Road cyclists with two chainrings need a cable-operated front derailleur that clamps to the seat tube. Bicycle makers will fit it on the line, and home mechanics will buy it as a replacement. The frame is already assembled, so nothing can be slid over the tube's ends, and one boxed product must serve two common tube sizes.

The cable comes up from below, behind the seat tube. The rider's shifter holds it in position; when cable is let out, the derailleur must return by itself. The mechanic must be able to set each end of the travel separately. The product lives in rain, grit and road salt and gets little care.

The maker is a mid-sized bicycle-component firm with its own machining, presswork and assembly. It has regular suppliers of castings, mouldings, extrusions, forgings, sintered and composite parts, springs, heat treatment, finishes and standard hardware.

| Subject | Target or limit |
|---|---|
| Volume | 100,000 a year |
| Works cost, complete | €9 at most |
| Mass with all fixings | 120 g at most |
| Seat tubes | 34.9 mm and 31.8 mm |
| Fitting | 4 mm hex key, 5 N·m at most |
| Crankset | chainline 43.5 mm, rings 7.5 mm apart, large ring 53 teeth |
| Free width for the 5.9 mm chain | 9 to 14 mm |
| Sideways cage travel available | 11 mm or more |
| Adjustment at each end | 2 mm or more |
| Cage travel per cable travel, over the stroke | 0.7 to 1.2 |
| Cable force without chain | 20 to 60 N |
| Cage stays parallel to the rings | within 1° |
| Reach from the bicycle's centre plane (crank arm passes) | 60 mm at most |
| Loads | 160 N in the 1.2 mm cable against the end stop; 60 N sideways from the chain |
| Life | 100,000 shifts outdoors |

---

**Sideways motion from a cable that pulls down**

I start with where the chain runs. The rings lie 39.8 and 47.3 mm from the centre plane, so a 5.9 mm chain takes up 36.8 to 42.7 mm on the small ring and 44.3 to 50.2 mm on the large one. The cage has to straddle both places and stay parallel to the rings.

A single swinging arm is the cheapest way to move it. But 11 mm of travel within 1° of tilt each way needs an arm of 11 / (2 × sin 1°) = 315 mm. A slide would hold the angle, but its guide is open to grit, and it still needs a lever to turn a downward pull sideways. A parallelogram does both jobs, because one of its links can be the cable's lever.

I make the links 17 mm between centres. Swinging from 9° to 54° from upright, they give 17 × (sin 54° − sin 9°) = 11.1 mm. With 14 mm links the same travel would end at about 72°, where the cage hardly moves sideways any more. Longer links add weight and set the clamp higher above the rings. As delivered, the stops stand at 12° and 39°, which gives 7.2 mm for rings 7.5 mm apart. The cage also rises 3.4 mm on the way out.

The outer link pivots 34 mm outboard of the tube's axis. Its arm reaches back and inboard, so that the cable pulls about 15.5 mm inboard of the pivot. The 27° swing then takes 7.3 mm of cable. The worst load on the link is 160 N × 15.5 mm = 2.5 N·m. Arm and link are one piece, so there is no joint to slip.

Two M3 screws in the body stop the inner link, each against a flat on its own lobe. Their axes pass 6.6 mm from the link's pivot, so the high screw takes 2.5 N·m / 6.6 mm = 380 N. On its 2.3 mm tip that is about 90 MPa, which aluminium bears. The price is that the cable loads one link and the stop holds the other, so about 150 N passes through the cage between its two pivots.

The return spring sits round the lower cage pivot, where 14.4 mm is free behind the inner link's eye. The body pivots have no such room. I choose 1.8 mm stainless 301 wire on an 11.6 mm mean diameter, with six turns. That gives about 7.4 N·mm per degree. Of 55° preload I expect about 7° to go in the coil settling on its sleeve, which leaves 0.35 N·m at the low stop and 0.55 N·m at the high one.

**Gripping two tubes with one clamp**

A closed ring cannot get onto the tube, so the clamp must open. Two loose halves would need a second bolt, washer and thread. The €9 limit favours a hinge: one 3.48 mm pin and one M5 bolt, and the band swings 105° clear. At 5 N·m the bolt pulls about 5 / (0.2 × 0.005) = 5 kN. The band's weakest ring section is about 30 mm² after the notches are cut, so it sees some 165 MPa. That is about where a pressure die casting yields; forged 6061-T6 yields near 275 MPa. The pin is in double shear at 5000 / (2 × 9.5) = 263 MPa, so it is hardened 420 stainless.

For the 31.8 mm tube I could make a second pair of clamp halves. Cost again decides: two identical PA6 shims, 1.55 mm thick, need one mould and no second set of forging dies. They clip over the rims and pull out by hand.

**A thin cage that carries the stop load**

The crank arm limits the cage's outside. With the high screw backed out, the outer plate reaches 57.7 mm. A 3 mm moulded or cast plate in place of 1.2 mm steel would take that to 59.5 mm before any play. So the cage is one strip of 1.2 mm DC01, case-hardened against chain wear and chrome plated. Four bent ears carry the pivots, and a riveted lap closes the tail.

The plates are 13.8 mm apart inside. A 1.5 mm step on the outer plate and 1.6 mm pads on the inner one leave 10.7 mm for the chain. At the low stop the chain has 2.7 mm to the pads and 2.1 mm to the step; at the high stop it has 3.0 and 1.8 mm. The outer plate's lower edge follows the 53-tooth ring.

The 150 N enters through the upper rivet and leaves through the lower one. I therefore run the lower rear ear up the inner plate as a 13 mm flange, end the front ear's slot in a 1.2 mm round, and knurl the lower rivet under its head so that both ears share the load.

**Making it 100,000 times**

Body, band and both links are 6061-T6 forgings whose sides fall away from the dies' parting, with 1 mm of stock on most milled faces. Machining them from bar would turn most of the metal into chips. The half bores are broached, the pivots and faces milled, and the parts painted with the fits masked. The cage is pierced, trimmed and embossed flat in a progressive die, then closed over mandrels; that asks for one thickness, 1 mm bend radii and reliefs beside the ears. Pins and rivets are cold-formed, the pivots' shanks are ground to size, the spring is wire-formed, the sleeve and shims are moulded, and the cable washer is stamped.

I buy the M5 × 25 clamp bolt and its washer, the M5 × 10 anchor bolt, two M3 × 16 screws with locking patches, and seven PTFE-lined bushes, 4 × 5.5 × 4 mm. One bush size serves all four pivots, and one pin serves both pivots on the body.

Assembly starts with the bushes. The shims are clipped in, and the band is hinged to the body. The inner link is pinned next, then the outer link. Spring and sleeve go in, and the cage winds the spring up as it comes into place. Both pivot rivets are set, then the tail rivet. Limit screws, cable washer and bolts come last.

**Against the brief**

- **Cost:** not costed. The hinge, the shims, the one-strip cage and the repeated bushes and pins serve it. Suppliers' quotes must show the €9 before release.
- **Mass:** met, 105 g against 120 g.
- **Tubes:** both sizes fit, and the clamp's ends stay 3.5 mm apart on either. Lasting grip on 31.8 mm isn't shown: 10 kN / (31.8 × 11 − 2 × 7.4²) mm² = 42 MPa is near the yield of moist PA6. The shims need smaller windows or glass fibre, and a creep test.
- **Fitting:** met for both bolts, which take a 4 mm key at up to 5 N·m. The limit screws need a cross-head driver as well; whether the one-key limit covers them is still to be asked of the buyer.
- **Crankset and free width:** met, with the clearances above and 10.7 mm between step and pads. The tight spot is the bridge: on the large ring with a 28-tooth sprocket and a steep chainstay, I estimate that the chain passes only 0.4 to 0.9 mm under it. That run has to be laid out exactly, and the bridge raised if the chain can touch.
- **Travel:** met, 11.1 mm with both screws backed out. As delivered it is 7.2 mm. Left as forged, the low screw's lobe would all but touch the tube at the far end, and a full forging might stop at about 10.5 mm. I therefore mill the lobe 0.5 mm back where it turns toward the tube. That adds a machining step, but leaves 0.5 mm of room, and even a full forging clears the tube. Beside the cut, the low screw's tip keeps about 3 of its 4.2 mm² on the flat. The spring and 60 N of chain load it with (0.35 + 1.0 N·m) / 6.6 mm = 205 N, or about 70 MPa.
- **Adjustment:** met, over 4 mm at each end.
- **Travel ratio:** met, 0.98 over the delivered stroke and about 0.9 over the full range.
- **Cable force:** about 22.5 to 36 N as delivered. Over the full range it runs from 21 N to about 47 N. The lower limit isn't shown to hold, since 2° more settling costs 1 N: sample springs must be measured, and the preload raised if they fall short.
- **Parallel within 1°:** met at mean fits. I expect about 0.5° of yaw each way from pivot play, and 0.88° if every shank and bush is at its limit. With pivot pins and rivets of 3.96 mm, the play could reach 0.10 mm and the yaw 1.1°. Their shanks are therefore 3.98 mm, ground to ±0.01 mm. In bushes of 4.05 mm at most, that leaves 0.08 mm of play, and 1.1° × 0.08 / 0.10 = 0.88°. Wear of 0.01 mm would use up the rest, and the upper rivet's 0.07 mm of room in its front ear isn't counted. That rivet needs a knurl like the lower one's, and the yaw must be measured again after the life test. The grinding costs more than shanks left as formed.
- **Reach:** met, 54.7 mm as delivered and 57.7 mm at the far end, with under 1.5 mm more from play: 59.2 mm against 60 mm.
- **Loads and life:** to be tested. I estimate up to 570 MPa at the lower front ear under 160 N of cable, and 645 MPa at the bridge's rear edge under 60 N of chain, against about 690 MPa for 100,000 shifts. Both rely on the hardened case. The bridge has only 7% in hand, so its rear edge must be widened or flanged unless the life test clears it.
- **Rain and salt:** to be tested on painted, plated and stainless parts, as is the spring's return with grit in the pivots.

design.py (build123d, millimetres) builds the pieces and their assembly, and ends with product, the parts list, where each made piece names the folder of its shop programs. Its other words: bodies: what moves as one, the first standing still; joins: how the copies of a body hold; joints: a tree, each at 0 in the pose drawn; stops: copies that meet at the end of a range; loops: pins that close a linkage; springs: their two ends; order: each copy with the way it comes from, and how far; show: about six seconds of the product at work; stands: false if it is held, hung or bolted down; mounted: what a wall, door or bench holds; set: formed after fitting; part_of: the larger machine; yearly: how many are made in a year; spec: the ratings, loads, sizes and flows of such a product. Part 1 of 2:

FILE: design.py
"""Clamp-on front derailleur for a road double crankset.

On the bicycle, Z runs up the seat tube from the middle of the band, X inboard and Y to the rear.
Outlines are lists of corners (u, v, radius).
"""
import math
from functools import cache

from build123d import *


def sin(angle):
    return math.sin(math.radians(angle))


def cos(angle):
    return math.cos(math.radians(angle))


def tan(angle):
    return math.tan(math.radians(angle))


# Clamp
TUBE_D = 34.9  # standard oversize seat tube
SMALL_TUBE_D = 31.8  # standard seat tube, taken with a shim in each half
RING_WALL, BAND_H = 3.2, 11  # for 5 kN in the bolt, at 4 to 5 Nm
BORE_R, RING_R = TUBE_D / 2, TUBE_D / 2 + RING_WALL
HINGE, HINGE_HOLE_D, HINGE_PIN_TOP, BAND_OPEN = Vector(-21.8, -2, 0), 3.5, 8, 105
HINGE_PIN_D, HINGE_PIN_L, HINGE_KNURL_D, TONGUE_HOLE_D = 3.48, 16.5, 3.58, 3.6  # knurled into the upper cheek and free in the band
FORK_GAP, FORK_DEEP, FORK_SLANT, TONGUE_W, SHOULDER_AT, SHOULDER_D = 8, 5.1, 25, 7.8, HINGE + Vector(0, 0.8, 0), 11.2
BOLT, BOLT_D, BOLT_PITCH, BOLT_L, BOLT_HOLE_D, BOLT_SEAT_D = Vector(21.5, 0, 0), 5, 0.8, 25, 5.5, 10
BODY_END_Y, BODY_LUG_Y, BAND_END_Y, BOLT_SEAT_Y, LUG_END_X = 2, 11.3, -1.5, -10.5, 26.2

# Parallelogram: pivots A and D on the body, B and C on the cage. Angles are from upright.
# As set, for a chainline of 43.5, it moves the cage 7.2 mm for 7.3 mm of cable; with both screws backed out, 11.1 mm.
LINK_L, LINK_LOW = 17, 12
LINK_LEAST, LINK_HIGH, LINK_MOST = 9, 39, 54
SWING = LINK_HIGH - LINK_LOW
A = Vector(-34, 0, 3.5)
D = A + Vector(14, 0, -18)  # behind the body's foot
HANG = Vector(-sin(LINK_LOW), 0, -cos(LINK_LOW))
B, C = A + HANG * LINK_L, D + HANG * LINK_L
UPPER_EYE, LOWER_EYE = Vector(0, 0, 0), Vector(0, 0, -LINK_L)  # in each link
PLAY, EAR_PLAY = 0.1, 0.2  # at each side of an eye: beside milled faces, and beside the cage's bent ears
BUSH_BORE, BUSH_OD, BUSH_L, BUSH_TIGHT = 4, 5.5, 4, 0.04  # wrapped plain bush 4 x 5.5 x 4, and its oversize
PIN_D, PIN_L, PIN_HEAD_D, PIN_HEAD_H, PIN_FIT_D = 3.98, 14.5, 6, 1, 3.96  # pins at A and D, and the holes that locate them
PIN_KNURL_D, PIN_HOLE_D = 3.88, 3.8  # the knurled tip passes the bushes and bites into a blind hole
KNURL_L, PIN_STEP, PIN_LEAD, PIN_ROOM = 2.6, 0.3, 0.5, 0.6  # of hinge pin and pivot pins
RIVET_D, RIVET_HOLE_D, RIVET_HEAD_D, RIVET_HEAD_H = 3.98, 4.05, 6.3, 0.8
RIVET_TAIL_D, TAIL_HOLE_D = 3.5, 3.6  # the far ear is set against a shoulder, so the link stays free
RIVET_KNURL_D = 4.1  # under the lower rivet's head; it bites into the rear ear, so that both ears carry the link
RIVET_BORE_D, RIVET_BORE_L, RIVET_ROLL_D, RIVET_ROLL_H = 2.5, 0.6, 5.2, 0.7
HINGE_HOLE_END = HINGE_PIN_TOP - HINGE_PIN_L - PIN_ROOM

# Forgings: the band is struck along Z, the others along Y
STOCK, BORE_STOCK, DRAFT = 1, 1.4, 3
FORGED_R = BORE_R - BORE_STOCK
BODY_EDGE_R, FOOT_EDGE_R, BAND_EDGE_R, LINK_EDGE_R, ARM_EDGE_R = 1, 1.2, 0.7, 1.8, 1.5
TOWER_FRONT, TOWER_REAR = 10, 18
TOWER_STEP_X = -28.3  # the tower's milled faces end in a step
BODY_PARTING, OUTER_PARTING, INNER_PARTING, LOBE_POCKET_R = 11, 18.8, 13, 12
FOOT_BOSS_D, FOOT_BOSS_Y = 10, 14  # a boss behind the foot holds the pin at D back, where the tube's bore leaves it a full wall

# Limit screws, one each side of the line from A to D; heads and seats are measured along it from A
LOW, HIGH = 1, -1
SCREW_WAY = (D - A).normalized()
SCREW_SIDE = Vector(-SCREW_WAY.Z, 0, SCREW_WAY.X)
SCREW_D, SCREW_PITCH, SCREW_CHAMFER, SCREW_Y, SCREW_OFFSET, SCREW_SEAT_D = 3, 0.5, 0.35, 14.2, 6.6, 6
SCREW_HEAD, SCREW_SEAT = {LOW: -1.7, HIGH: -0.6}, {LOW: 0, HIGH: 2.4}
SCREW_OUT = {LOW: 0.38, HIGH: 1.9}  # backed out so far, they stop the links at their least and most angles
SCREW_L, PATCH = 16, (2, 9)  # the locking patch lies between these lengths from the head, in the body's thread
STOP_R, STOP_ASIDE = {LOW: 1.9, HIGH: 2.4}, {LOW: -0.9, HIGH: 0.2}  # each tip meets a flat milled on a lobe of the inner link
LOBE_BACK_X = -12.4  # the low screw's lobe is milled back to here, as it stands at the most angle

# Cage
T, BEND_R, K, STEP_H, PAD_H = 1.2, 1, 0.38, 1.5, 1.6
OUTER_X, INNER_X, BRIDGE_Z, SHOULDER = -47.5, -32.5, -18.3, 2.5
EAR_FRONT, EAR_R, RELIEF = 4.5, 4, 1.3
UPPER_EAR_REAR = 23  # behind the full root of the outer link's rear leg
LOWER_EAR_REAR, FLANGE_Z = 25.5, -22.2  # this ear runs up the inner plate as a flange and stiffens it
EAR_WAIST, WAIST_R = 1.2, 1.2  # the lower front ear is waisted at its root, so that its slot ends in a wide round
UPPER_GRIP, LOWER_GRIP = UPPER_EAR_REAR - EAR_FRONT, LOWER_EAR_REAR - EAR_FRONT
TAIL_RIVET, DOME_D, DOME_H = Vector(INNER_X - T, 65.5, -66), 7, 1.8

# Links
LINK_FRONT, LINK_REAR, UPPER_EYE_REAR = EAR_FRONT + T + EAR_PLAY, 29, UPPER_EAR_REAR - T - EAR_PLAY
CHEEK_FRONT, CHEEK_REAR = TOWER_FRONT - PLAY, TOWER_REAR + PLAY
FORK_FLOOR, FORK_EYE_R = -12.6, 4  # the fork's floor falls away round the lower eye, clear of the high screw
INNER_EYE_FRONT, INNER_EYE_REAR = FOOT_BOSS_Y + PLAY, FOOT_BOSS_Y + PLAY + 2 * BUSH_L
OUTER_EYE_R, INNER_EYE_R = 4.5, 4.7  # the lower eyes at the parting: a full wall round the pressed bushes
EYE_FRONT_DRAFT, EYE_REAR_DRAFT = 2, 6  # the outer one keeps its wall at the front, and clears the bend of the rear ear
LEG_REAR, PIN_SEAT_D, EYE_SEAT_D, EYE_FACE_D = 21.9, 7, 14, 13
LEG_HOLE_END = LEG_REAR - PIN_L - PIN_ROOM
FOOT_HOLE_END = INNER_EYE_REAR + PLAY - PIN_L  # the pin at D is pressed onto this floor, which leaves the link its play
FOOT_FIT_END = FOOT_HOLE_END + KNURL_L - PIN_STEP

# Cable anchor, in the outer link
ARM_LEAN, ANCHOR, ANCHOR_Y, ANCHOR_L = 40, Vector(9.2, 0, 7.5), 40, 10
RECESS_D, RECESS_NOTCH, RECESS_NOTCH_D, RECESS_Y = 5.4, ANCHOR + Vector(0.6, 0, -3), 3, 31  # keyhole recess round the bolt's tip
WASHER_T, WASHER_BORE, CLAMP_WASHER_D, CABLE_WASHER_D = 1, 5.3, 9, 10
TOOTH_AT, TOOTH_W, TOOTH_L, TOOTH_TURN = 6.9, 1.8, 3, 10  # the cable washer's tooth keeps it from turning
KEY_AT, KEY_D, KEY_DEEP = 6.6, 3, 3.5  # its hole
KEY = ANCHOR + Vector(sin(TOOTH_TURN), 0, -cos(TOOTH_TURN)) * KEY_AT
GROOVE_W, GROOVE_DEEP, CABLE_OFFSET, PINCH_L, GUIDE_R = 1.5, 0.7, 3.4, 3, 7  # for a 1.2 mm gear cable

# Return spring and its sleeve round the lower rivet
WIRE_D, COIL_R, COIL_PITCH, COIL_TURNS, PRELOAD, SPRING_LEG = 1.8, 5.8, 1.9, 6, 55, 19
SPRING_SEAT_Y, SPRING_SEAT_D, SPRING_PLAY = LINK_FRONT + BUSH_L, 14.5, 0.3
HOOK_AT, HOOK_R, HOOK_L, HOOK_HOLE_D, HOOK_HOLE_END = 10.3, 3.6, 3.5, 2, 15
HOOK_SEAT_D, HOOK_SEAT_Y = 25, 18.6
SLEEVE_OD, SLEEVE_ID, SLEEVE_L = 8.6, 4.2, LOWER_EAR_REAR - T - SPRING_SEAT_Y - 2 * EAR_PLAY
SLEEVE_TAPER = SLEEVE_L * tan(0.6)

# A shim in each half
SHIM_H, SHIM_END, SHIM_DRAFT = 12.6, 2.2, 1
WINDOW_X, WINDOW_W, WINDOW_H = 8.7, 7.4, 7.4  # one on each side of the lips
LIP_W, LIP_Z, LIP_T, LIP_END = 3.6, 5.45, 1.5, 20.3  # one over each rim
BARB_W, BARB_H, BARB_Y, SLIT_W, SLIT_L = 1.4, 0.45, 18.7, 1, 5.9  # barbs with 45 degree backs, and slits that let the lips spring
LAND_W, LAND_Y, LAND_Z = 5, 16, LIP_Z - 0.15  # milled on both rims of body and band
NOTCH_W, NOTCH_R = 3, 1  # behind each land, for the barb
RIM_CUTS = [(LAND_W, LAND_Y, LAND_Z), (NOTCH_W, BARB_Y, LAND_Z - BARB_H)]

LIE_ROLL, LIE_PITCH, LIE_HEIGHT = 38.4, 13, 20.8


def outline(corners, plane=Plane.XY):
    """A face with rounded corners."""
    with BuildSketch(mode=Mode.PRIVATE) as sketch:
        with BuildLine():
            FilletPolyline([c[:2] for c in corners], radius=[c[2] for c in corners], close=True)
        make_face()
    return plane * sketch.face()


def across(y):
    """The XZ plane at y; it faces the front."""
    return Plane.XZ.offset(-y)


def inset(corners, by):
    """A counter-clockwise outline, drawn in all round."""
    points, moved = [Vector(*c[:2]) for c in corners], []
    for i, p in enumerate(points):
        a, b = (p - points[i - 1]).normalized(), (points[(i + 1) % len(points)] - p).normalized()
        q = p + Vector(-a.Y - b.Y, a.X + b.X) * (by / (1 + a.dot(b)))
        moved.append((q.X, q.Y, corners[i][2] - math.copysign(1, a.cross(b).Z) * by))
    return moved


def crowned(corners, parting, reach, fall):
    """An outline that is largest at the parting and falls away into both dies."""
    sections = [outline(inset(corners, fall * abs(share) ** 1.4), parting.offset(reach * share)) for share in (-1, -0.3, 0, 0.3, 1)]
    return Solid.make_loft([section.outer_wire() for section in sections])


def drafted(corners, y0, y1, angle=DRAFT):
    """An outline drawn along Y, narrowing by the draft."""
    prism = Solid.extrude(outline(corners, across(y0)), (0, y1 - y0, 0))
    return prism.draft(prism.faces().sort_by(Axis.Y)[1:-1], Plane((0, y0, 0), z_dir=(0, y1 - y0, 0)), angle)


def oblong(width, height, r, u=0, v=0):
    return [(u + a * width / 2, v + b * height / 2, r) for a, b in ((1, -1), (1, 1), (-1, 1), (-1, -1))]


def creases(shape):
    """The edges at which two faces meet at an angle."""
    sides = {}
    for face in shape.faces():
        for edge in face.edges():
            sides.setdefault(edge, []).append(face.normal_at(edge @ 0.5))
    return ShapeList(edge for edge, normals in sides.items() if normals[0].get_angle(normals[-1]) > 20)


def rod(start, way, d, length):
    return Solid.make_cylinder(d / 2, length, Plane(start, z_dir=way))


def bore(at, d, y0, y1):
    """A cylinder along Y."""
    return rod((at.X, min(y0, y1), at.Z), (0, 1, 0), d, abs(y1 - y0))


def upright(at, d, z0, z1):
    """A cylinder along Z."""
    return rod((at.X, at.Y, min(z0, z1)), (0, 0, 1), d, abs(z1 - z0))


def slab(x=(-60, 60), y=(-60, 60), z=(-60, 60)):
    return Solid.make_box(x[1] - x[0], y[1] - y[0], z[1] - z[0], Plane((x[0], y[0], z[0])))


def cut(*tools):
    add(tools, mode=Mode.SUBTRACT)


def arc_corner(r, first, last):
    """The corner whose rounding is the arc of radius r about the origin between two angles."""
    middle, reach = (first + last) / 2, r / cos((last - first) / 2)
    return reach * cos(middle), reach * sin(middle), r


def on_tangent(r, angle, run):
    """A point on the counter-clockwise tangent to that arc."""
    return r * cos(angle) - run * sin(angle), r * sin(angle) + run * cos(angle)


def on_screw(side, along):
    """A point on the axis of the LOW or HIGH limit screw."""
    return A + SCREW_SIDE * side * SCREW_OFFSET + SCREW_WAY * along + Vector(0, SCREW_Y, 0)


def link_place(pivot, angle=LINK_LOW):
    return Pos(pivot) * Rot(0, angle, 0)


def shim_seats():
    """What is milled from both rims of the rear half for the lips and barbs of its shim."""
    return [Solid.extrude(outline(oblong(width, 4, NOTCH_R, v=way * (z + 2)), across(y)), (0, 6, 0))
            for width, y, z in RIM_CUTS for way in (1, -1)]


# Body: the half clamp with the pivot tower, seen from the front and from above
BODY_FRONT = [(LUG_END_X, -5.2, 4.6), (LUG_END_X, 5.2, 4.6), (-12, 7, 30), (-27.5, 10.9, 12), (-39.5, 9.3, 5.3), (-39.5, 1.5, 3), (-38.1, -1, 1),
              (-41.5, -3.6, 1.8), (-37.2, -8.4, 4), (-24, -8.4, 30)]
BODY_PLAN = [(-50, TOWER_FRONT - STOCK, 0), (-26.8, TOWER_FRONT - STOCK, 1.2), (-25.9, -6.2, 4), (-17.8, -6.2, 4), (-17.5, -0.8, 2), (-15.2, BODY_END_Y, 1),
             (35, BODY_END_Y, 0), (35, BODY_LUG_Y, 0), (*on_tangent(RING_R, 42, -3.2), 3), arc_corner(RING_R, 42, 112),
             (*on_tangent(RING_R, 112, 6), 10), (-25, TOWER_REAR + STOCK, 10), (-50, TOWER_REAR + STOCK, 0)]
BODY_HOLLOW = [(*on_tangent(FORGED_R, 4, -14), 0), arc_corner(FORGED_R, 4, 176), (*on_tangent(FORGED_R, 176, 14), 0)]
# Sections of the foot that holds pivot D: at its rear, in front of the end of the pin, and at its front, which walls in the hinge pin
FOOT = {BODY_PARTING: [(-15.2, -5.5), (-21, -3), (-25.6, -5), (-26.6, -9), (-26.2, -13.5), (-24.2, -18), (-19.6, -19.7), (-15.2, -16.6)],
        3.5: [(-16.5, -5.7), (-21, -3.5), (-24.8, -5.3), (-25.8, -8.8), (-25.7, -12.8), (-23.8, -16.6), (-19.8, -18.1), (-16.4, -15.2)],
        -5.2: [(-18.8, -6.1), (-21, -4), (-23.8, -5.6), (-24.9, -8.3), (-25.1, -10.8), (-23.8, -12.8), (-21, -13.3), (-18.2, -11.6)]}
# Its boss is milled from a forged rib that runs up into the tower
FOOT_RIB = oblong(FOOT_BOSS_D + 2 * STOCK, 2 * FOOT_BOSS_D, FOOT_BOSS_D / 2, D.X, D.Z + FOOT_BOSS_D / 2 - STOCK)
FORK = Pos(HINGE) * Rot(0, 0, FORK_SLANT)


@cache
def body_forging():
    with BuildPart() as foot:
        sections = [Edge.make_spline([Vector(x, y, z) for x, z in points], periodic=True, parameters=list(range(len(points) + 1)))
                    for y, points in FOOT.items()]
        loft([Face(Wire(section)) for section in sections])
        fillet(foot.faces().sort_by(Axis.Y)[0].edges(), FOOT_EDGE_R)
    with BuildPart() as body:
        add(crowned(BODY_FRONT, across(BODY_PARTING), 18, 1.7))
        extrude(outline(BODY_PLAN), 20, both=True, mode=Mode.INTERSECT)
        fillet(creases(body.part), BODY_EDGE_R)
        extrude(outline(BODY_HOLLOW), 20, both=True, mode=Mode.SUBTRACT)
        add([foot.part, drafted(FOOT_RIB, BODY_PARTING, FOOT_BOSS_Y + STOCK)])
    return body.part


def make_body():
    with BuildPart() as body:
        add(body_forging())
        cut(upright(Vector(), TUBE_D, -20, 20))  # seat tube
        cut(FORK * slab(x=(-12, 12), y=(-10, FORK_DEEP), z=(-FORK_GAP / 2, FORK_GAP / 2)), upright(HINGE, HINGE_HOLE_D, HINGE_HOLE_END, 20))  # hinge
        cut(bore(BOLT, BOLT_D, 0, 15))  # thread of the clamp bolt
        cut(slab(x=(-50, TOWER_STEP_X), y=(0, TOWER_FRONT)), slab(x=(-50, TOWER_STEP_X), y=(TOWER_REAR, 20)), bore(A, BUSH_OD, 0, 20))  # tower
        cut(bore(D, 2 * LOBE_POCKET_R, TOWER_FRONT, 25) - bore(D, FOOT_BOSS_D, TOWER_FRONT, FOOT_BOSS_Y))  # the inner link's pocket
        cut(bore(D, PIN_HOLE_D, FOOT_HOLE_END, FOOT_BOSS_Y), bore(D, PIN_FIT_D, FOOT_FIT_END, FOOT_BOSS_Y))  # its pin
        for side in (LOW, HIGH):
            seat = on_screw(side, SCREW_SEAT[side])
            cut(rod(seat, -SCREW_WAY, SCREW_SEAT_D, 15), rod(seat, SCREW_WAY, SCREW_D, SCREW_L))
        cut(*shim_seats())
    return body.part


# Band: the hinged half clamp, seen from above and from the front
BAND_PLAN = [(-26.1, 2.7, 4), (*on_tangent(RING_R, 227, -16.4), 4.3), arc_corner(RING_R, 227, 312), (*on_tangent(RING_R, 312, 5.3), 3),
             (35, BOLT_SEAT_Y - STOCK - 0.3, 2), (35, BAND_END_Y, 2), (*on_tangent(FORGED_R, 345, 2.75), 1.6), arc_corner(FORGED_R, 198, 345),
             (*on_tangent(FORGED_R, 198, -8), 4)]
BAND_FRONT = [(LUG_END_X, -BAND_H / 2, 5), (LUG_END_X, BAND_H / 2, 5), (-10, BAND_H / 2, 40), (-28, 7.6, 0), (-28, -7.6, 0), (-10, -BAND_H / 2, 40)]


@cache
def band_forging():
    with BuildPart() as band:
        add(crowned(BAND_PLAN, Plane.XY, 8, 0.7))
        extrude(outline(BAND_FRONT, Plane.XZ), 30, both=True, mode=Mode.INTERSECT)
        fillet(creases(band.part), BAND_EDGE_R)
    return band.part


def make_band():
    with BuildPart() as band:
        add(band_forging())
        cut(upright(Vector(), TUBE_D, -20, 20))  # seat tube
        cut(*(upright(SHOULDER_AT, SHOULDER_D, way * TONGUE_W / 2, way * 20) for way in (1, -1)), upright(HINGE, TONGUE_HOLE_D, -20, 20))  # tongue
        cut(bore(BOLT, BOLT_HOLE_D, -20, 0), bore(BOLT, BOLT_SEAT_D, -20, BOLT_SEAT_Y))  # clamp bolt
        cut(*(seat.rotate(Axis.Z, 180) for seat in shim_seats()))
    return band.part


# Outer link, hanging straight down from A: link and cable arm from the front, then the arm and the dies' parting from the side
LINK_OUTLINE = [(5, -21.9, 4.8), (5, 5.1, 4.9), (-5.1, 5.1, 4.9), (-5.1, -8.3, 5), (-7.4, -15.2, 4), (-4.4, -21.9, 4.3)]
OUTER_EYE = oblong(2 * OUTER_EYE_R, 2 * OUTER_EYE_R, OUTER_EYE_R - 0.1, v=-LINK_L)
ARM_FRONT = [(4.1, -21, 3.9), (5.6, -1, 6), (16, 5.2, 5.3), (14.2, 15.5, 5.6), (-4.3, 9.7, 14), (-9.7, 0, 14), (-6.7, -15, 5), (-4.1, -21, 3.7)]
ARM_SIDE = [(-28, 17.3, 0), (-8, 17.3, 12), (14, 31, 10), (25, 31, 0), (25, 39, 0), (13, 39, 8), (-7.3, 22.7, 18), (-28, 22.6, 0)]
ARM_PARTING = [(-40, 0, 0), (-40, OUTER_PARTING, 0), (-8.4, OUTER_PARTING, 10.5), (13.6, 32.5, 11.5), (40, 32.5, 0), (40, 0, 0)]
ARM_PLANE = Plane((0, 0, 0), x_dir=(sin(ARM_LEAN), 0, cos(ARM_LEAN)), z_dir=(-cos(ARM_LEAN), 0, sin(ARM_LEAN)))
# The fork's floor, from outboard; its slope lies along the high screw at the least angle
FORK_WAY = SCREW_WAY.rotate(Axis.Y, -LINK_LEAST)
FORK_SLOPE = [LOWER_EYE + Vector(-FORK_WAY.Z, 0, FORK_WAY.X) * FORK_EYE_R + FORK_WAY * run for run in (0, 8)]
FORK_KNEE = FORK_SLOPE[0] + FORK_WAY * ((FORK_FLOOR - FORK_SLOPE[0].Z) / FORK_WAY.Z)
LINK_FORK = [(-12, FORK_FLOOR, 0), (FORK_KNEE.X, FORK_FLOOR, 0), (FORK_SLOPE[1].X, FORK_SLOPE[1].Z, 0), (12, 8, 0), (-12, 8, 0)]
# The anchor's boss, upright at the high stop: the cable is pinched in a groove, and below it winds onto a round guide
BOSS = Pos(ANCHOR) * Rot(0, -LINK_HIGH, 0)
BOSS_OUTLINE = [(4.9, 4.8, 4.7), (-4.6, 4.8, 4.6), (-6.3, -8.9, 3), (1.3, -8.9, 3), (4.9, -2, 5)]
GUIDE_TURN = 45
GUIDE_KNEE = Vector(CABLE_OFFSET - GROOVE_W / 2, -PINCH_L - GUIDE_R * tan(GUIDE_TURN / 2))
GROOVE = [(GUIDE_KNEE.X, 7, 0), (GUIDE_KNEE.X, GUIDE_KNEE.Y, GUIDE_R), (GUIDE_KNEE.X - 5 * sin(GUIDE_TURN), GUIDE_KNEE.Y - 5 * cos(GUIDE_TURN), 0),
          (GUIDE_KNEE.X + GROOVE_W, -12, 0), (GUIDE_KNEE.X + GROOVE_W, 7, 0)]

def before_arm():
    """All that lies in front of the outer link's parting."""
    return Solid.extrude(outline(ARM_PARTING, ARM_PLANE.offset(-40)), ARM_PLANE.z_dir * 80)

@cache
def outer_link_forging():
    with BuildPart() as link:
        add(drafted(LINK_OUTLINE, LINK_REAR, LINK_FRONT - STOCK))
        fillet(link.faces().sort_by(Axis.Y)[0].edges(), LINK_EDGE_R)
        add(before_arm(), mode=Mode.INTERSECT)
    with BuildPart() as eye:
        add(drafted(OUTER_EYE, OUTER_PARTING, LINK_FRONT - STOCK, EYE_FRONT_DRAFT))
        add(drafted(OUTER_EYE, OUTER_PARTING, UPPER_EYE_REAR + STOCK, EYE_REAR_DRAFT))
        fillet(creases(eye.part), ARM_EDGE_R)
    with BuildPart() as boss:
        add(BOSS * drafted(BOSS_OUTLINE, ANCHOR_Y + STOCK, 25, -DRAFT))
        cut(before_arm())
    with BuildPart() as arm:
        add(drafted(ARM_FRONT, 16.5, ANCHOR_Y))
        extrude(outline(ARM_SIDE, ARM_PLANE), 30, both=True, mode=Mode.INTERSECT)
        fillet(creases(arm.part), ARM_EDGE_R)
        add([link.part, eye.part, boss.part])
    return arm.part


def make_outer_link():
    with BuildPart() as link:
        add(outer_link_forging())
        extrude(outline(LINK_FORK, across(CHEEK_FRONT)), CHEEK_REAR - CHEEK_FRONT, dir=(0, 1, 0), mode=Mode.SUBTRACT)
        cut(slab(y=(0, LINK_FRONT)), bore(LOWER_EYE, EYE_SEAT_D, UPPER_EYE_REAR, 30), bore(LOWER_EYE, BUSH_OD, 0, 30))  # eye between the cage's ears
        cut(bore(UPPER_EYE, PIN_SEAT_D, LEG_REAR, 45), bore(UPPER_EYE, PIN_FIT_D, CHEEK_FRONT, 30), bore(UPPER_EYE, PIN_HOLE_D, LEG_HOLE_END, 30))  # pin
        cut(slab(y=(ANCHOR_Y, 45)), bore(ANCHOR, BOLT_D, 20, 45), bore(KEY, KEY_D, ANCHOR_Y - KEY_DEEP, 45))  # anchor
        cut(bore(ANCHOR, RECESS_D, 20, RECESS_Y), bore(RECESS_NOTCH, RECESS_NOTCH_D, 20, RECESS_Y))
        extrude(BOSS * outline(GROOVE, across(ANCHOR_Y)), GROOVE_DEEP, dir=(0, -1, 0), mode=Mode.SUBTRACT)
    return link.part


def stop_face(side):
    """The inner link's flat, at the tip of the LOW or HIGH screw when the two meet; Z points to the screw."""
    tip = Plane(on_screw(side, SCREW_HEAD[side] + SCREW_L), x_dir=SCREW_SIDE, z_dir=-SCREW_WAY).location
    return link_place(D, {LOW: LINK_LOW, HIGH: LINK_HIGH}[side]).inverse() * tip


def lobe(side, first, last, before, after):
    """The corners of the lobe that carries it, an arc between two angles, and of its flanks, each as (length, radius)."""
    r = STOP_R[side]
    centre = (stop_face(side) * Pos(STOP_ASIDE[side], 0, STOCK - r)).position
    corners = [(*on_tangent(r, first, -before[0]), before[1]), arc_corner(r, first, last), (*on_tangent(r, last, after[0]), after[1])]
    return [(centre.X + u, centre.Z + v, radius) for u, v, radius in corners]


# Inner link, hanging straight down from D: its shank, its front half and its crank from the side
INNER_SHANK = [*((way * INNER_EYE_R, -LINK_L - INNER_EYE_R, 4.5) for way in (-1, 1)), (INNER_EYE_R, -15.5, 6), (3, -8, 8), (4.6, 0, 4)]
INNER_FRONT = [(3.6, 4.4, 3.2), (-4.4, 4.4, 4.1), *INNER_SHANK]
INNER_SIDE = [(LINK_FRONT - STOCK, -30, 0), (25, -30, 0), (25, 15, 0), (TOWER_FRONT - STOCK, 15, 0), (TOWER_FRONT - STOCK, -4.5, 2),
              (LINK_FRONT - STOCK, -8, 2)]
# Its rear half carries the lobes for both screws and the hole for the spring's hook
INNER_REAR = [*lobe(LOW, 30, 175, (8, 5), (5, 5)), *lobe(HIGH, 115, 245, (4.6, 2), (4.4, 2)), *INNER_SHANK]
INNER_EYE = oblong(FOOT_BOSS_D, FOOT_BOSS_D, 4.9)
HOOK = LOWER_EYE + Vector(0, 0, HOOK_AT)


@cache
def inner_link_forging():
    with BuildPart() as link:
        add(drafted(INNER_FRONT, INNER_PARTING, LINK_FRONT - 2 * STOCK))
        add([drafted(corners, INNER_PARTING, INNER_EYE_REAR + STOCK) for corners in (INNER_REAR, INNER_EYE)])
        extrude(outline(INNER_SIDE, Plane.YZ), 20, both=True, mode=Mode.INTERSECT)
        fillet(creases(link.part).filter_by_position(Axis.Y, 0, TOWER_FRONT), ARM_EDGE_R)
    return link.part


def make_inner_link():
    with BuildPart() as link:
        add(inner_link_forging())
        cut(slab(y=(0, LINK_FRONT)), slab(y=(INNER_EYE_REAR, 25)), bore(UPPER_EYE, EYE_FACE_D, 0, INNER_EYE_FRONT))  # faces
        cut(bore(UPPER_EYE, BUSH_OD, 0, 25), bore(LOWER_EYE, BUSH_OD, 0, 25))  # bushes
        cut(bore(LOWER_EYE, SPRING_SEAT_D, SPRING_SEAT_Y, 25))  # the spring's coil
        cut(bore(LOWER_EYE, HOOK_SEAT_D, HOOK_SEAT_Y, 25), bore(HOOK, HOOK_HOLE_D, HOOK_HOLE_END, 25))  # its hook
        cut(*(stop_face(side) * slab(x=(-5, 5), z=(0, 3)) for side in (LOW, HIGH)))
        cut(link_place(D, LINK_MOST).inverse() * slab(x=(LOBE_BACK_X, 0)))  # the low screw's lobe, clear of the tube
    return link.part


# Cage, drawn flat. On the outer plate u and v are Y and Z; bridge and inner plate unroll upward from it.
def allowance(angle, r=BEND_R):
    return math.radians(abs(angle)) * (r + K * T)


def deduction(angle, r=BEND_R):
    """By how much the flat is shorter than the two outside faces."""
    return 2 * (r + T) * tan(abs(angle) / 2) - allowance(angle, r)


def on_bridge(x):
    return BRIDGE_Z - SHOULDER + SHOULDER / sin(45) - 2 * deduction(45) + x - OUTER_X - SHOULDER


def on_inner(z):
    return on_bridge(INNER_X + T) - deduction(90) + BRIDGE_Z - z


def inner(*corners):
    """Points (Y, Z) of the inner plate, in the flat."""
    return [(y, on_inner(z), *rest) for y, z, *rest in corners]


SHOULDER_LINES = BRIDGE_Z - SHOULDER - deduction(45) / 2, on_bridge(OUTER_X + SHOULDER) + deduction(45) / 2
INNER_LINE = on_bridge(INNER_X + T) - deduction(90) / 2
UPPER_REACH = B.Z - BRIDGE_Z + T + EAR_R - deduction(90) / 2  # from an ear's bend line to its tip
LOWER_REACH = C.X - INNER_X + EAR_R - deduction(90) / 2
UPPER_LINES = EAR_FRONT + deduction(90) / 2, UPPER_EAR_REAR - deduction(90) / 2
LOWER_LINES = EAR_FRONT + T - deduction(90) / 2, LOWER_EAR_REAR - deduction(90) / 2
UPPER_V, LOWER_V, FLANGE_V = on_bridge(B.X), on_inner(C.Z), on_inner(FLANGE_Z)
ROOT = allowance(90) / 2 + 0.6  # how far a relief runs past a bend line

# Nose: set in toward the chain, with a tab folded over toward the inner plate
STEP = Plane((3.5, -29.5, 0), x_dir=(-cos(57), sin(57), 0), z_dir=(0, 0, 1))
STEP_ANGLE = 30
STEP_RUN = STEP_H / sin(STEP_ANGLE) - deduction(STEP_ANGLE) + T * tan(STEP_ANGLE / 2)
TAB = Plane((-5, -21.8, 0), x_dir=(cos(21), sin(21), 0), z_dir=(0, 0, 1))
TAB_ANGLE, TAB_W = 100, 6.6
# Tail: leans in, crosses under the chain and returns along the inner plate
TAIL = Plane((85.5, -72, 0), x_dir=(-cos(15), -sin(15), 0), z_dir=(0, 0, 1))
TAIL_LEAN, TAIL_LEAN_AT, TAIL_DROP, TAIL_W = 7, -30, 10, 8.5
TAIL_ANGLES = 90 - TAIL_LEAN - TAIL_DROP, 90 + TAIL_DROP
TAIL_BRIDGE = (INNER_X - OUTER_X - (deduction(TAIL_ANGLES[0]) / 2 - TAIL_LEAN_AT) * sin(TAIL_LEAN)) / cos(TAIL_DROP)
TAIL_LINE = TAIL_BRIDGE - sum(map(deduction, TAIL_ANGLES)) / 2
TAIL_BOTTOM = TAIL_LEAN_AT + (deduction(TAIL_ANGLES[0]) / 2 - TAIL_LEAN_AT) * cos(TAIL_LEAN) + TAIL_BRIDGE * sin(TAIL_DROP)
# The inner plate's nose flares away from the chain
FLARE, FLARE_ANGLE = ((-10.3, -31.5), (-0.5, -53.5)), 40


def flat(frame, *corners):
    """Points along and across a slanted bend line, in the flat."""
    return [(*tuple(frame.from_local_coords((u, v)))[:2], *rest) for u, v, *rest in corners]


def lap(*corners):
    """Points (Y, Z) of the tail's lap, in the flat."""
    local = [(*tuple(TAIL.to_local_coords(Vector(y, z)))[:2], *rest) for y, z, *rest in corners]
    return flat(TAIL, *[(u, TAIL_LINE - deduction(TAIL_ANGLES[1]) / 2 + TAIL_BOTTOM - v, *rest) for u, v, *rest in local])


def ear(line, reach, v, way, r=EAR_R):
    """The round tip of an ear, counter-clockwise."""
    return [(line + way * reach, v - way * r, r - 0.1), (line + way * reach, v + way * r, r - 0.1)]


CAGE_OUTLINE = [
    # the outer plate's lower edge follows a 53-tooth chainring about the tube's axis
    (-5.5, -34.7, 2), (10.5, -34.7, 60), (29.5, -38.2, 80), (52.5, -47.5, 80), (69.5, -58.7, 60),
    # tail and lap
    *flat(TAIL, (0, -1.2, 0.6), (0, TAIL_LINE + 2.6, 0.6), (RELIEF, TAIL_LINE + 2.6, 0.6), (RELIEF, TAIL_LINE - 2, 1)),
    *lap((70.5, -73.8, 6), (59, -68.3, 4), (62, -59.8, 4), (76.5, -64.7, 10)),
    *flat(TAIL, (2.5 - TAIL_W, TAIL_LINE + 3, 2), (2.5 - TAIL_W, TAIL_LINE - 1.8, 1), (-TAIL_W, 1.8, 1), (-TAIL_W, -1.8, 2)),
    # the outer plate's upper edge, and both rear ears
    (75.5, -56.2, 60), (53.5, -42.2, 80), (29.5, -30.3, 6), (UPPER_LINES[1] - ROOT, -20, 1),
    (UPPER_LINES[1] - ROOT, UPPER_V - EAR_R, 0.6), *ear(UPPER_LINES[1], UPPER_REACH, UPPER_V, 1), (UPPER_LINES[1] - ROOT, UPPER_V + EAR_R, 0.6),
    (UPPER_LINES[1] - ROOT, FLANGE_V, 2),
    (LOWER_LINES[1] + ROOT + 1, FLANGE_V, 1), *ear(LOWER_LINES[1], LOWER_REACH, LOWER_V, 1), (LOWER_LINES[1] - ROOT, LOWER_V + EAR_R, 0.6),
    # inner plate
    *inner((LOWER_LINES[1] - ROOT, -38.8, 2), (44.5, -48, 60), (72.5, -63.3, 5), (68.5, -72.8, 5), (44.5, -60, 80), (22.5, -53.5, 50), (-3.5, -52, 9),
           (-12.5, -34.1, 1), (-8, -31.8, 3), (-5.8, -28.7, 3), (0.9, -23.7, 5)), (UPPER_LINES[0] + ROOT, INNER_LINE + 2, 1),
    # upper front ear and its relief
    (UPPER_LINES[0] + ROOT, UPPER_V + EAR_R, 0.6), *ear(UPPER_LINES[0], UPPER_REACH, UPPER_V, -1), (UPPER_LINES[0] + ROOT, UPPER_V - EAR_R, 0.6),
    (UPPER_LINES[0] + ROOT, UPPER_V - EAR_R - RELIEF, 0.6), (4.7, UPPER_V - EAR_R - RELIEF, 0.6),
    # nose and tab
    (4.7, -20, 1.5), (6.8, -22.5, 2), (3.3, -25.5, 4),
    *flat(TAB, (0, -2, 0.6), (0, 1.5, 1), (-7.5, 11, 3), (-11.5, 10.3, 0.6), (-TAB_W, 1.5, 1), (-TAB_W, -2, 1))]
# A slot frees the lower front ear from the inner plate
SLOT_END = LOWER_LINES[0] - ROOT
EAR_SLOT = [(SLOT_END, LOWER_V + EAR_R + RELIEF, 0.6), *ear(LOWER_LINES[0], LOWER_REACH + RELIEF, LOWER_V, 1, EAR_R + RELIEF)[::-1],
            (SLOT_END, LOWER_V - EAR_R - RELIEF, WAIST_R), (SLOT_END, LOWER_V - EAR_R + EAR_WAIST, WAIST_R),
            (LOWER_LINES[0] + ROOT, LOWER_V - EAR_R + EAR_WAIST, 2), (LOWER_LINES[0] + ROOT + 2, LOWER_V - EAR_R, 2),
            *ear(LOWER_LINES[0], LOWER_REACH, LOWER_V, 1), (SLOT_END, LOWER_V + EAR_R, 0.6)]

# Pads pressed toward the chain: middle, angle, flat top (length, width, corner) and height
PADS = [((20, -33.1), -12.5, 24, 1.2, 0.5, STEP_H),  # the step along the outer plate keeps a narrow rim at the edge
        (inner((14, -44.8))[0], 8, 10.5, 5.4, 2.2, PAD_H), (inner((35.5, -51.8))[0], 20, 20, 2.4, 1.1, PAD_H)]

# Bends from the outer plate outward: the ends of the line and the angle; the metal to its left turns
BENDS = [
    (*flat(STEP, (-8, 0), (8, 0)), STEP_ANGLE), (*flat(STEP, (-8, STEP_RUN), (9, STEP_RUN)), -STEP_ANGLE),
    (*flat(TAB, (-TAB_W - 1, 0), (1, 0)), TAB_ANGLE),
    (*flat(TAIL, (14, TAIL_LEAN_AT), (32, TAIL_LEAN_AT)), TAIL_LEAN),
    (*flat(TAIL, (-TAIL_W - 1, 0), (1, 0)), TAIL_ANGLES[0]), (*flat(TAIL, (-TAIL_W - 1, TAIL_LINE), (1, TAIL_LINE)), TAIL_ANGLES[1]),
    *(((3.5, v), (UPPER_EAR_REAR, v), 45) for v in SHOULDER_LINES), ((5.5, INNER_LINE), (22, INNER_LINE), 90),
    ((UPPER_LINES[0], UPPER_V - EAR_R - 0.5), (UPPER_LINES[0], UPPER_V + EAR_R + 0.5), -90),
    ((UPPER_LINES[1], UPPER_V + EAR_R + 0.5), (UPPER_LINES[1], UPPER_V - EAR_R - 0.5), -90),
    *(((u, LOWER_V + EAR_R + 0.5), (u, v - 0.5), -90) for u, v in zip(LOWER_LINES, (LOWER_V - EAR_R, FLANGE_V))),
    (*inner(*FLARE), -FLARE_ANGLE)]
FLAT_PLACE = Plane((OUTER_X, 0, 0), x_dir=(0, 1, 0), z_dir=(1, 0, 0))


def bent(angle, share):
    """The move of the metal a share of the way through a bend that runs along X."""
    axis = Pos(0, -allowance(angle) / 2, T + BEND_R if angle > 0 else -BEND_R)
    return axis * Rot(angle * share, 0, 0) * axis.inverse() * Pos(0, -allowance(angle) * share, 0)


def folded(blank, sheet):
    """The sheet's panels, each turned about the bends before it, and the bends between them."""
    lines = [(Plane((Vector(p) + Vector(q)) / 2, x_dir=Vector(q) - Vector(p), z_dir=(0, 0, 1)).location, math.dist(p, q), angle)
             for p, q, angle in BENDS]
    panels = (sheet - [line * Box(length, allowance(angle), 3 * T) for line, length, angle in lines]).solids()
    moves, corners = {}, []
    for line, length, angle in lines:
        cuts = {share: (blank & line * Pos(0, allowance(angle) * (share - 0.5)) * Edge.make_line((-length / 2, 0), (length / 2, 0))).edge()
                for share in (0, 0.25, 0.5, 0.75, 1)}
        fixed, turning = (next(panel for panel in panels if panel.distance_to(cuts[share] @ 0.5) < 0.01) for share in (0, 1))
        move = moves.setdefault(fixed, FLAT_PLACE.location) * line
        moves[turning] = move * bent(angle, 1) * line.inverse()
        corners.append(Solid.make_loft([move * bent(angle, share) * line.inverse() * Face.extrude(edge, (0, 0, T)).outer_wire()
                                        for share, edge in cuts.items()]))
    return [move * panel for panel, move in moves.items()] + corners


def make_cage():
    with BuildSketch() as blank:
        add(outline(CAGE_OUTLINE))
        add(outline(EAR_SLOT), mode=Mode.SUBTRACT)
    with BuildPart() as sheet:
        extrude(blank.sketch, T, dir=(0, 0, 1))
        for middle, angle, length, width, corner, height in PADS:
            for z, mode in ((T, Mode.ADD), (0, Mode.SUBTRACT)):
                with BuildSketch(Pos(*middle, z) * Rot(0, 0, angle)):
                    RectangleRounded(length + 2 * height, width + 2 * height, corner + height)
                extrude(amount=height, taper=45, mode=mode)
    panels = folded(blank.face(), sheet.part)
    with BuildPart() as cage:
        add(panels)
        cut(bore(B, TAIL_HOLE_D, 0, 25), bore(B, RIVET_HOLE_D, 0, 10), bore(C, TAIL_HOLE_D, 0, 30), bore(C, RIVET_HOLE_D, 10, 30))  # ears
        cut(rod(TAIL_RIVET - Vector(T, 0, 0), (1, 0, 0), TAIL_HOLE_D, 4 * T))  # lap
    return cage.part


@cache
def shim_core():
    """The tube's place, the two windows, the slot in front of each barb and the slits beside each lip."""
    with BuildPart() as core:
        add(upright(Vector(), SMALL_TUBE_D, -20, 20))
        add([drafted(oblong(WINDOW_W, WINDOW_H, 1, u=way * WINDOW_X), 5, BORE_R) for way in (1, -1)])
        for way in (1, -1):
            slot = [(10, LIP_Z + 0.1), (BARB_Y - 0.1, LIP_Z + 0.1), (BARB_Y + BARB_H, LIP_Z - BARB_H), (BARB_Y + BARB_H, LIP_Z - 1), (10, LIP_Z - 1)]
            extrude(outline([(y, way * z, 0) for y, z in slot], Plane.YZ), BARB_W / 2, both=True)
            for side in (1, -1):
                slit = oblong(SLIT_W, SLIT_L, 0.45, side * (LIP_W + SLIT_W) / 2, way * (LIP_Z + LIP_T - SLIT_L / 2))
                extrude(outline(slit, across(BORE_R)), 5, dir=(0, -1, 0))
    return core.part


def make_shim():
    with BuildPart() as shim:
        Cylinder(BORE_R, 2 * SHIM_H)
        add(drafted(oblong(2 * TUBE_D, SHIM_H, 1), SHIM_END, BORE_R + 1, SHIM_DRAFT), mode=Mode.INTERSECT)
        for way in (1, -1):
            lip = oblong(LIP_W, LIP_T, 0.4, v=way * (LIP_Z + LIP_T / 2))
            extrude(outline(lip, across(BORE_R)), 3, dir=(0, -1, 0))
            add(drafted(lip, BORE_R, LIP_END, SHIM_DRAFT))
            barb = [(BARB_Y - 0.1, LIP_Z + 0.1), (BARB_Y + BARB_H, LIP_Z - BARB_H), (BARB_Y + BARB_H + 0.2, LIP_Z - BARB_H), (LIP_END, LIP_Z + 0.1)]
            extrude(outline([(y, way * z, 0) for y, z in barb], Plane.YZ), BARB_W / 2, both=True)
        cut(shim_core())
    return shim.part


# The spring's axis is Z and the inner link lies along Y. Its first leg bears on the inner plate, its hook sits in the link.
HOOK_LEG = math.sqrt(HOOK_AT**2 - COIL_R**2)
COIL_END = 90 - math.degrees(math.acos(COIL_R / HOOK_AT))
LEG_REACH = COIL_R + WIRE_D / 2
LEG_SEAT = C.X - INNER_X - T  # from the lower rivet to the back of the inner plate

COIL_START = math.degrees(math.asin(LEG_SEAT / math.hypot(LEG_REACH, SPRING_LEG)) - math.atan(LEG_REACH / SPRING_LEG)) - LINK_LOW
COIL_ANGLE = 360 * COIL_TURNS + COIL_END - COIL_START

def spring_path():
    coil = Edge.make_helix(COIL_PITCH, COIL_PITCH * COIL_ANGLE / 360, COIL_R).rotate(Axis.Z, COIL_START)
    first, last = (Vector(way.X, way.Y).normalized() for way in (coil % 0, coil % 1))
    knee = coil @ 1 + last * (HOOK_LEG - HOOK_R)
    hook = knee + last * HOOK_R - Vector(0, 0, HOOK_R)
    return [Edge.make_line(coil @ 0 - first * SPRING_LEG, coil @ 0), coil, Edge.make_line(coil @ 1, knee),
            Edge.make_tangent_arc(knee, last, hook), Edge.make_line(hook, hook - Vector(0, 0, HOOK_L))]


def make_spring():
    path = Wire(spring_path())
    with BuildPart() as spring:
        with BuildSketch(Plane(path @ 0, z_dir=path % 0)):
            Circle(WIRE_D / 2)
        sweep(path=path, is_frenet=True)
    return spring.part


def make_cap_screw(length):
    """ISO 4762 M5."""
    with BuildPart() as screw:
        add([rod((0, 0, 0), (0, 0, 1), 8.5, 5), rod((0, 0, 0), (0, 0, -1), BOLT_D, length)])
        chamfer(screw.edges().group_by(Axis.Z)[0], 0.6)
        fillet(screw.edges().group_by(Axis.Z)[-1], 0.5)
        with BuildSketch(Plane.XY.offset(5)):
            RegularPolygon(2, 6, major_radius=False)
        extrude(amount=-2.75, mode=Mode.SUBTRACT)
    return screw.part


def make_limit_screw():
    """ISO 7045 M3, with a nylon locking patch on its thread."""
    with BuildPart() as screw:
        add([rod((0, 0, 0), (0, 0, 1), 5.6, 2.4), rod((0, 0, 0), (0, 0, -1), SCREW_D, SCREW_L)])
        chamfer(screw.edges().group_by(Axis.Z)[0], SCREW_CHAMFER)
        fillet(screw.edges().group_by(Axis.Z)[-1], 1.3)
        with BuildSketch(Plane.XZ):
            Polygon((-0.5, 0.6), (0.5, 0.6), (1.8, 2.5), (-1.8, 2.5), align=None)
        wing = extrude(amount=0.4, both=True, mode=Mode.SUBTRACT)
        cut(wing.rotate(Axis.Z, 90))
    return screw.part


def make_clamp_washer():
    """ISO 7092 M5."""
    with BuildPart() as washer:
        add(upright(Vector(), CLAMP_WASHER_D, 0, WASHER_T))
        Hole(WASHER_BORE / 2)
    return washer.part


def make_cable_washer():
    root, tooth = CABLE_WASHER_D / 2 - 1, TOOTH_AT - WASHER_T / 2
    side = [(root, 0, 0), (tooth, 0, BEND_R), (tooth, -TOOTH_L, 0), (tooth + WASHER_T, -TOOTH_L, 0), (tooth + WASHER_T, WASHER_T, BEND_R + WASHER_T),
            (root, WASHER_T, 0)]
    with BuildPart() as washer:
        add(upright(Vector(), CABLE_WASHER_D, 0, WASHER_T))
        extrude(outline(side, Plane.YZ), TOOTH_W / 2, both=True)
        Hole(WASHER_BORE / 2)
    return washer.part


def make_bush():
    with BuildPart() as bush:
        add(upright(Vector(), BUSH_OD + BUSH_TIGHT, 0, BUSH_L))
        chamfer(bush.edges().filter_by(GeomType.CIRCLE), 0.2)
        Hole(BUSH_BORE / 2)
    return bush.part


def turned(corners):
    """A piece that is round about Z."""
    with BuildPart() as piece:
        revolve(outline(corners, Plane.XZ), Axis.Z)
    return piece.part


def headed(shank, head, height):
    """The corners of a flat head that bears on Z = 0."""
    return [(shank / 2, 0, 0), (head / 2, 0, 0.2), (head / 2, height, 0.3), (0, height, 0)]


def knurled_end(knurl, shank, z):
    """The corners of a pin's knurled end, from its face at z up to the shank."""
    return [(0, z, 0), (knurl / 2 - PIN_LEAD / 2, z, 0), (knurl / 2, z + PIN_LEAD, 0), (knurl / 2, z + KNURL_L, 0), (shank / 2, z + KNURL_L + PIN_STEP, 0)]


def pivot_pin_corners(shank, length=PIN_L):
    return [*knurled_end(PIN_KNURL_D, shank, -length), *headed(shank, PIN_HEAD_D, PIN_HEAD_H)]


def hinge_pin_corners(shank):
    return [*knurled_end(HINGE_KNURL_D, shank, 0), (shank / 2, HINGE_PIN_L - PIN_LEAD, 0), (shank / 2 - PIN_LEAD / 2, HINGE_PIN_L, 0), (0, HINGE_PIN_L, 0)]


def make_pivot_pin():
    return turned(pivot_pin_corners(PIN_D))


def make_hinge_pin():
    return turned(hinge_pin_corners(HINGE_PIN_D))


def rolled_tail(grip):
    """The corners of a rivet's hollow tail, rolled over at that depth."""
    floor, end = RIVET_BORE_L - grip, -grip - RIVET_ROLL_H
    return [(0, floor, 0), (RIVET_BORE_D / 2, floor, 0.5), (RIVET_BORE_D / 2, end, 0.5), (RIVET_ROLL_D / 2, end, 0.5),
            (RIVET_ROLL_D / 2, -grip, 0), (RIVET_TAIL_D / 2, -grip, 0)]


def shouldered(grip, shank, knurl=None):
    """The corners of a pivot rivet, from its shoulder to its head."""
    neck = [(shank / 2, -T - PIN_STEP, 0), (knurl / 2, -T, 0)] if knurl else []
    return [(RIVET_TAIL_D / 2, T - grip, 0), (shank / 2, T - grip, 0), *neck, *headed(knurl or shank, RIVET_HEAD_D, RIVET_HEAD_H)]


DOME = [(RIVET_TAIL_D / 2, 0, 0), (DOME_D / 2, 0, 0.2), (DOME_D / 2, 0.6, 0.7), (DOME_D / 4, DOME_H, 5), (0, DOME_H, 0)]


def make_rivet(grip, knurl=None):
    return turned([*rolled_tail(grip), *shouldered(grip, RIVET_D, knurl)])


def make_tail_rivet():
    return turned([*rolled_tail(2 * T), *DOME])


def make_sleeve():
    return turned([(SLEEVE_ID / 2 + SLEEVE_TAPER, 0, 0), (SLEEVE_OD / 2, 0, 0), (SLEEVE_OD / 2 - SLEEVE_TAPER, SLEEVE_L, 0.3),
                   (SLEEVE_ID / 2, SLEEVE_L, 0)])


def facing(at, y, way):
    """Places a round piece on a pivot, with its Z along Y (1) or against it (-1)."""
    return Pos(at.X, y, at.Z) * Rot(-90 * way, 0, 0)


def limit_screw_place(side):
    return Plane(on_screw(side, SCREW_HEAD[side]), x_dir=(0, 1, 0), z_dir=-SCREW_WAY).location


LIE = Pos(0, 0, LIE_HEIGHT) * Rot(LIE_PITCH, 0, 0) * Rot(0, LIE_ROLL, 0)
ANCHOR_AT = (link_place(A) * Pos(ANCHOR)).position
SPRING_PLACE = link_place(C) * Plane((0, SPRING_SEAT_Y + SPRING_PLAY + WIRE_D / 2, 0), x_dir=(-1, 0, 0), z_dir=(0, 1, 0)).location
BUSHES = [(A, TOWER_FRONT), (A, TOWER_REAR - BUSH_L), (B, LINK_FRONT), (B, UPPER_EYE_REAR - BUSH_L),
          (D, INNER_EYE_FRONT), (D, INNER_EYE_REAR - BUSH_L), (C, LINK_FRONT)]

if __name__ == "__main__":
    bush, pivot_pin, limit_screw, shim = make_bush(), make_pivot_pin(), make_limit_screw(), make_shim()
    assembly = Compound(children=[
        LIE * make_body(),  # Body-1
        LIE * make_band(),  # Band-1
        LIE * Pos(HINGE.X, HINGE.Y, HINGE_PIN_TOP) * Rot(180, 0, 0) * make_hinge_pin(),  # Hinge pin-1
        LIE * facing(BOLT, BOLT_SEAT_Y, -1) * make_clamp_washer(),  # Clamp washer-1
        LIE * facing(BOLT, BOLT_SEAT_Y - WASHER_T, -1) * make_cap_screw(BOLT_L),  # Clamp bolt-1
        *[LIE * Rot(0, 0, half) * shim for half in (0, 180)],  # Shim
        LIE * link_place(A) * make_outer_link(),  # Outer link-1
        LIE * link_place(D) * make_inner_link(),  # Inner link-1
        *[LIE * facing(eye, y, 1) * bush for eye, y in BUSHES],  # Bush
        LIE * facing(A, LEG_REAR, 1) * pivot_pin,  # Pivot pin-1
        LIE * facing(D, INNER_EYE_REAR + PLAY, 1) * pivot_pin,  # Pivot pin-2
        LIE * make_cage(),  # Cage-1
        LIE * facing(B, EAR_FRONT, -1) * make_rivet(UPPER_GRIP),  # Upper rivet-1
        LIE * facing(C, LOWER_EAR_REAR, 1) * make_rivet(LOWER_GRIP, RIVET_KNURL_D),  # Lower rivet-1
        LIE * facing(C, SPRING_SEAT_Y + EAR_PLAY, 1) * make_sleeve(),  # Spring sleeve-1
        LIE * SPRING_PLACE * make_spring(),  # Return spring-1
        LIE * Pos(TAIL_RIVET) * Rot(0, -90, 0) * make_tail_rivet(),  # Tail rivet-1
        *[LIE * limit_screw_place(side) * limit_screw for side in (LOW, HIGH)],  # Limit screw
        LIE * facing(ANCHOR_AT, ANCHOR_Y, 1) * Rot(0, 0, LINK_LOW - TOOTH_TURN) * make_cable_washer(),  # Cable washer-1
        LIE * facing(ANCHOR_AT, ANCHOR_Y + WASHER_T, 1) * make_cap_screw(ANCHOR_L),  # Anchor bolt-1
    ])


def at(point, y=0):
    return list((LIE * Pos(Vector(point) + Vector(0, y, 0))).position)


def way(direction):
    return list(Vector(at(direction)) - LIE.position)


def hinge(name, on, moves, point, axis, first, last, **more):
    return {"name": name, "type": "hinge", "on": on, "moves": moves, "at": point, "axis": way(axis), "range": [first, last], **more}


def pivot(name, on, moves, point, axis):
    # A corner of the parallelogram: from 0 to SWING as the screws are set, and beyond with both backed out
    return hinge(name, on, moves, at(point, SCREW_Y), axis, LINK_LEAST - LINK_LOW, LINK_MOST - LINK_LOW,
                 after={"low limit": 360 * SCREW_OUT[LOW] / SCREW_PITCH, "high limit": 360 * SCREW_OUT[HIGH] / SCREW_PITCH})


def screw(name, on, moves, point, axis, pitch, home, out, **more):
    """A screw that turns from its seat until it leaves its thread, both in mm along the axis."""
    return {"name": name, "type": "screw", "on": on, "moves": moves, "at": point, "axis": way(axis), "pitch": pitch,
            "range": [360 * home / pitch, 360 * out / pitch], "comes_out": True, **more}


def put(copy, source, travel):
    return {"put": [copy], "from": way(source), "travel": travel}


FRONT, REAR, UP, DOWN, OUTBOARD, INBOARD = (0, -1, 0), (0, 1, 0), (0, 0, 1), (0, 0, -1), (-1, 0, 0), (1, 0, 0)
LEG_TIP, HOOK_TIP = ((SPRING_PLACE * Pos(Wire(spring_path()) @ end)).position for end in (0, 1))
BLACK = "#141416 gloss paint"
product = {
    "name": "Clamp-on front derailleur",
    "yearly": 100000,
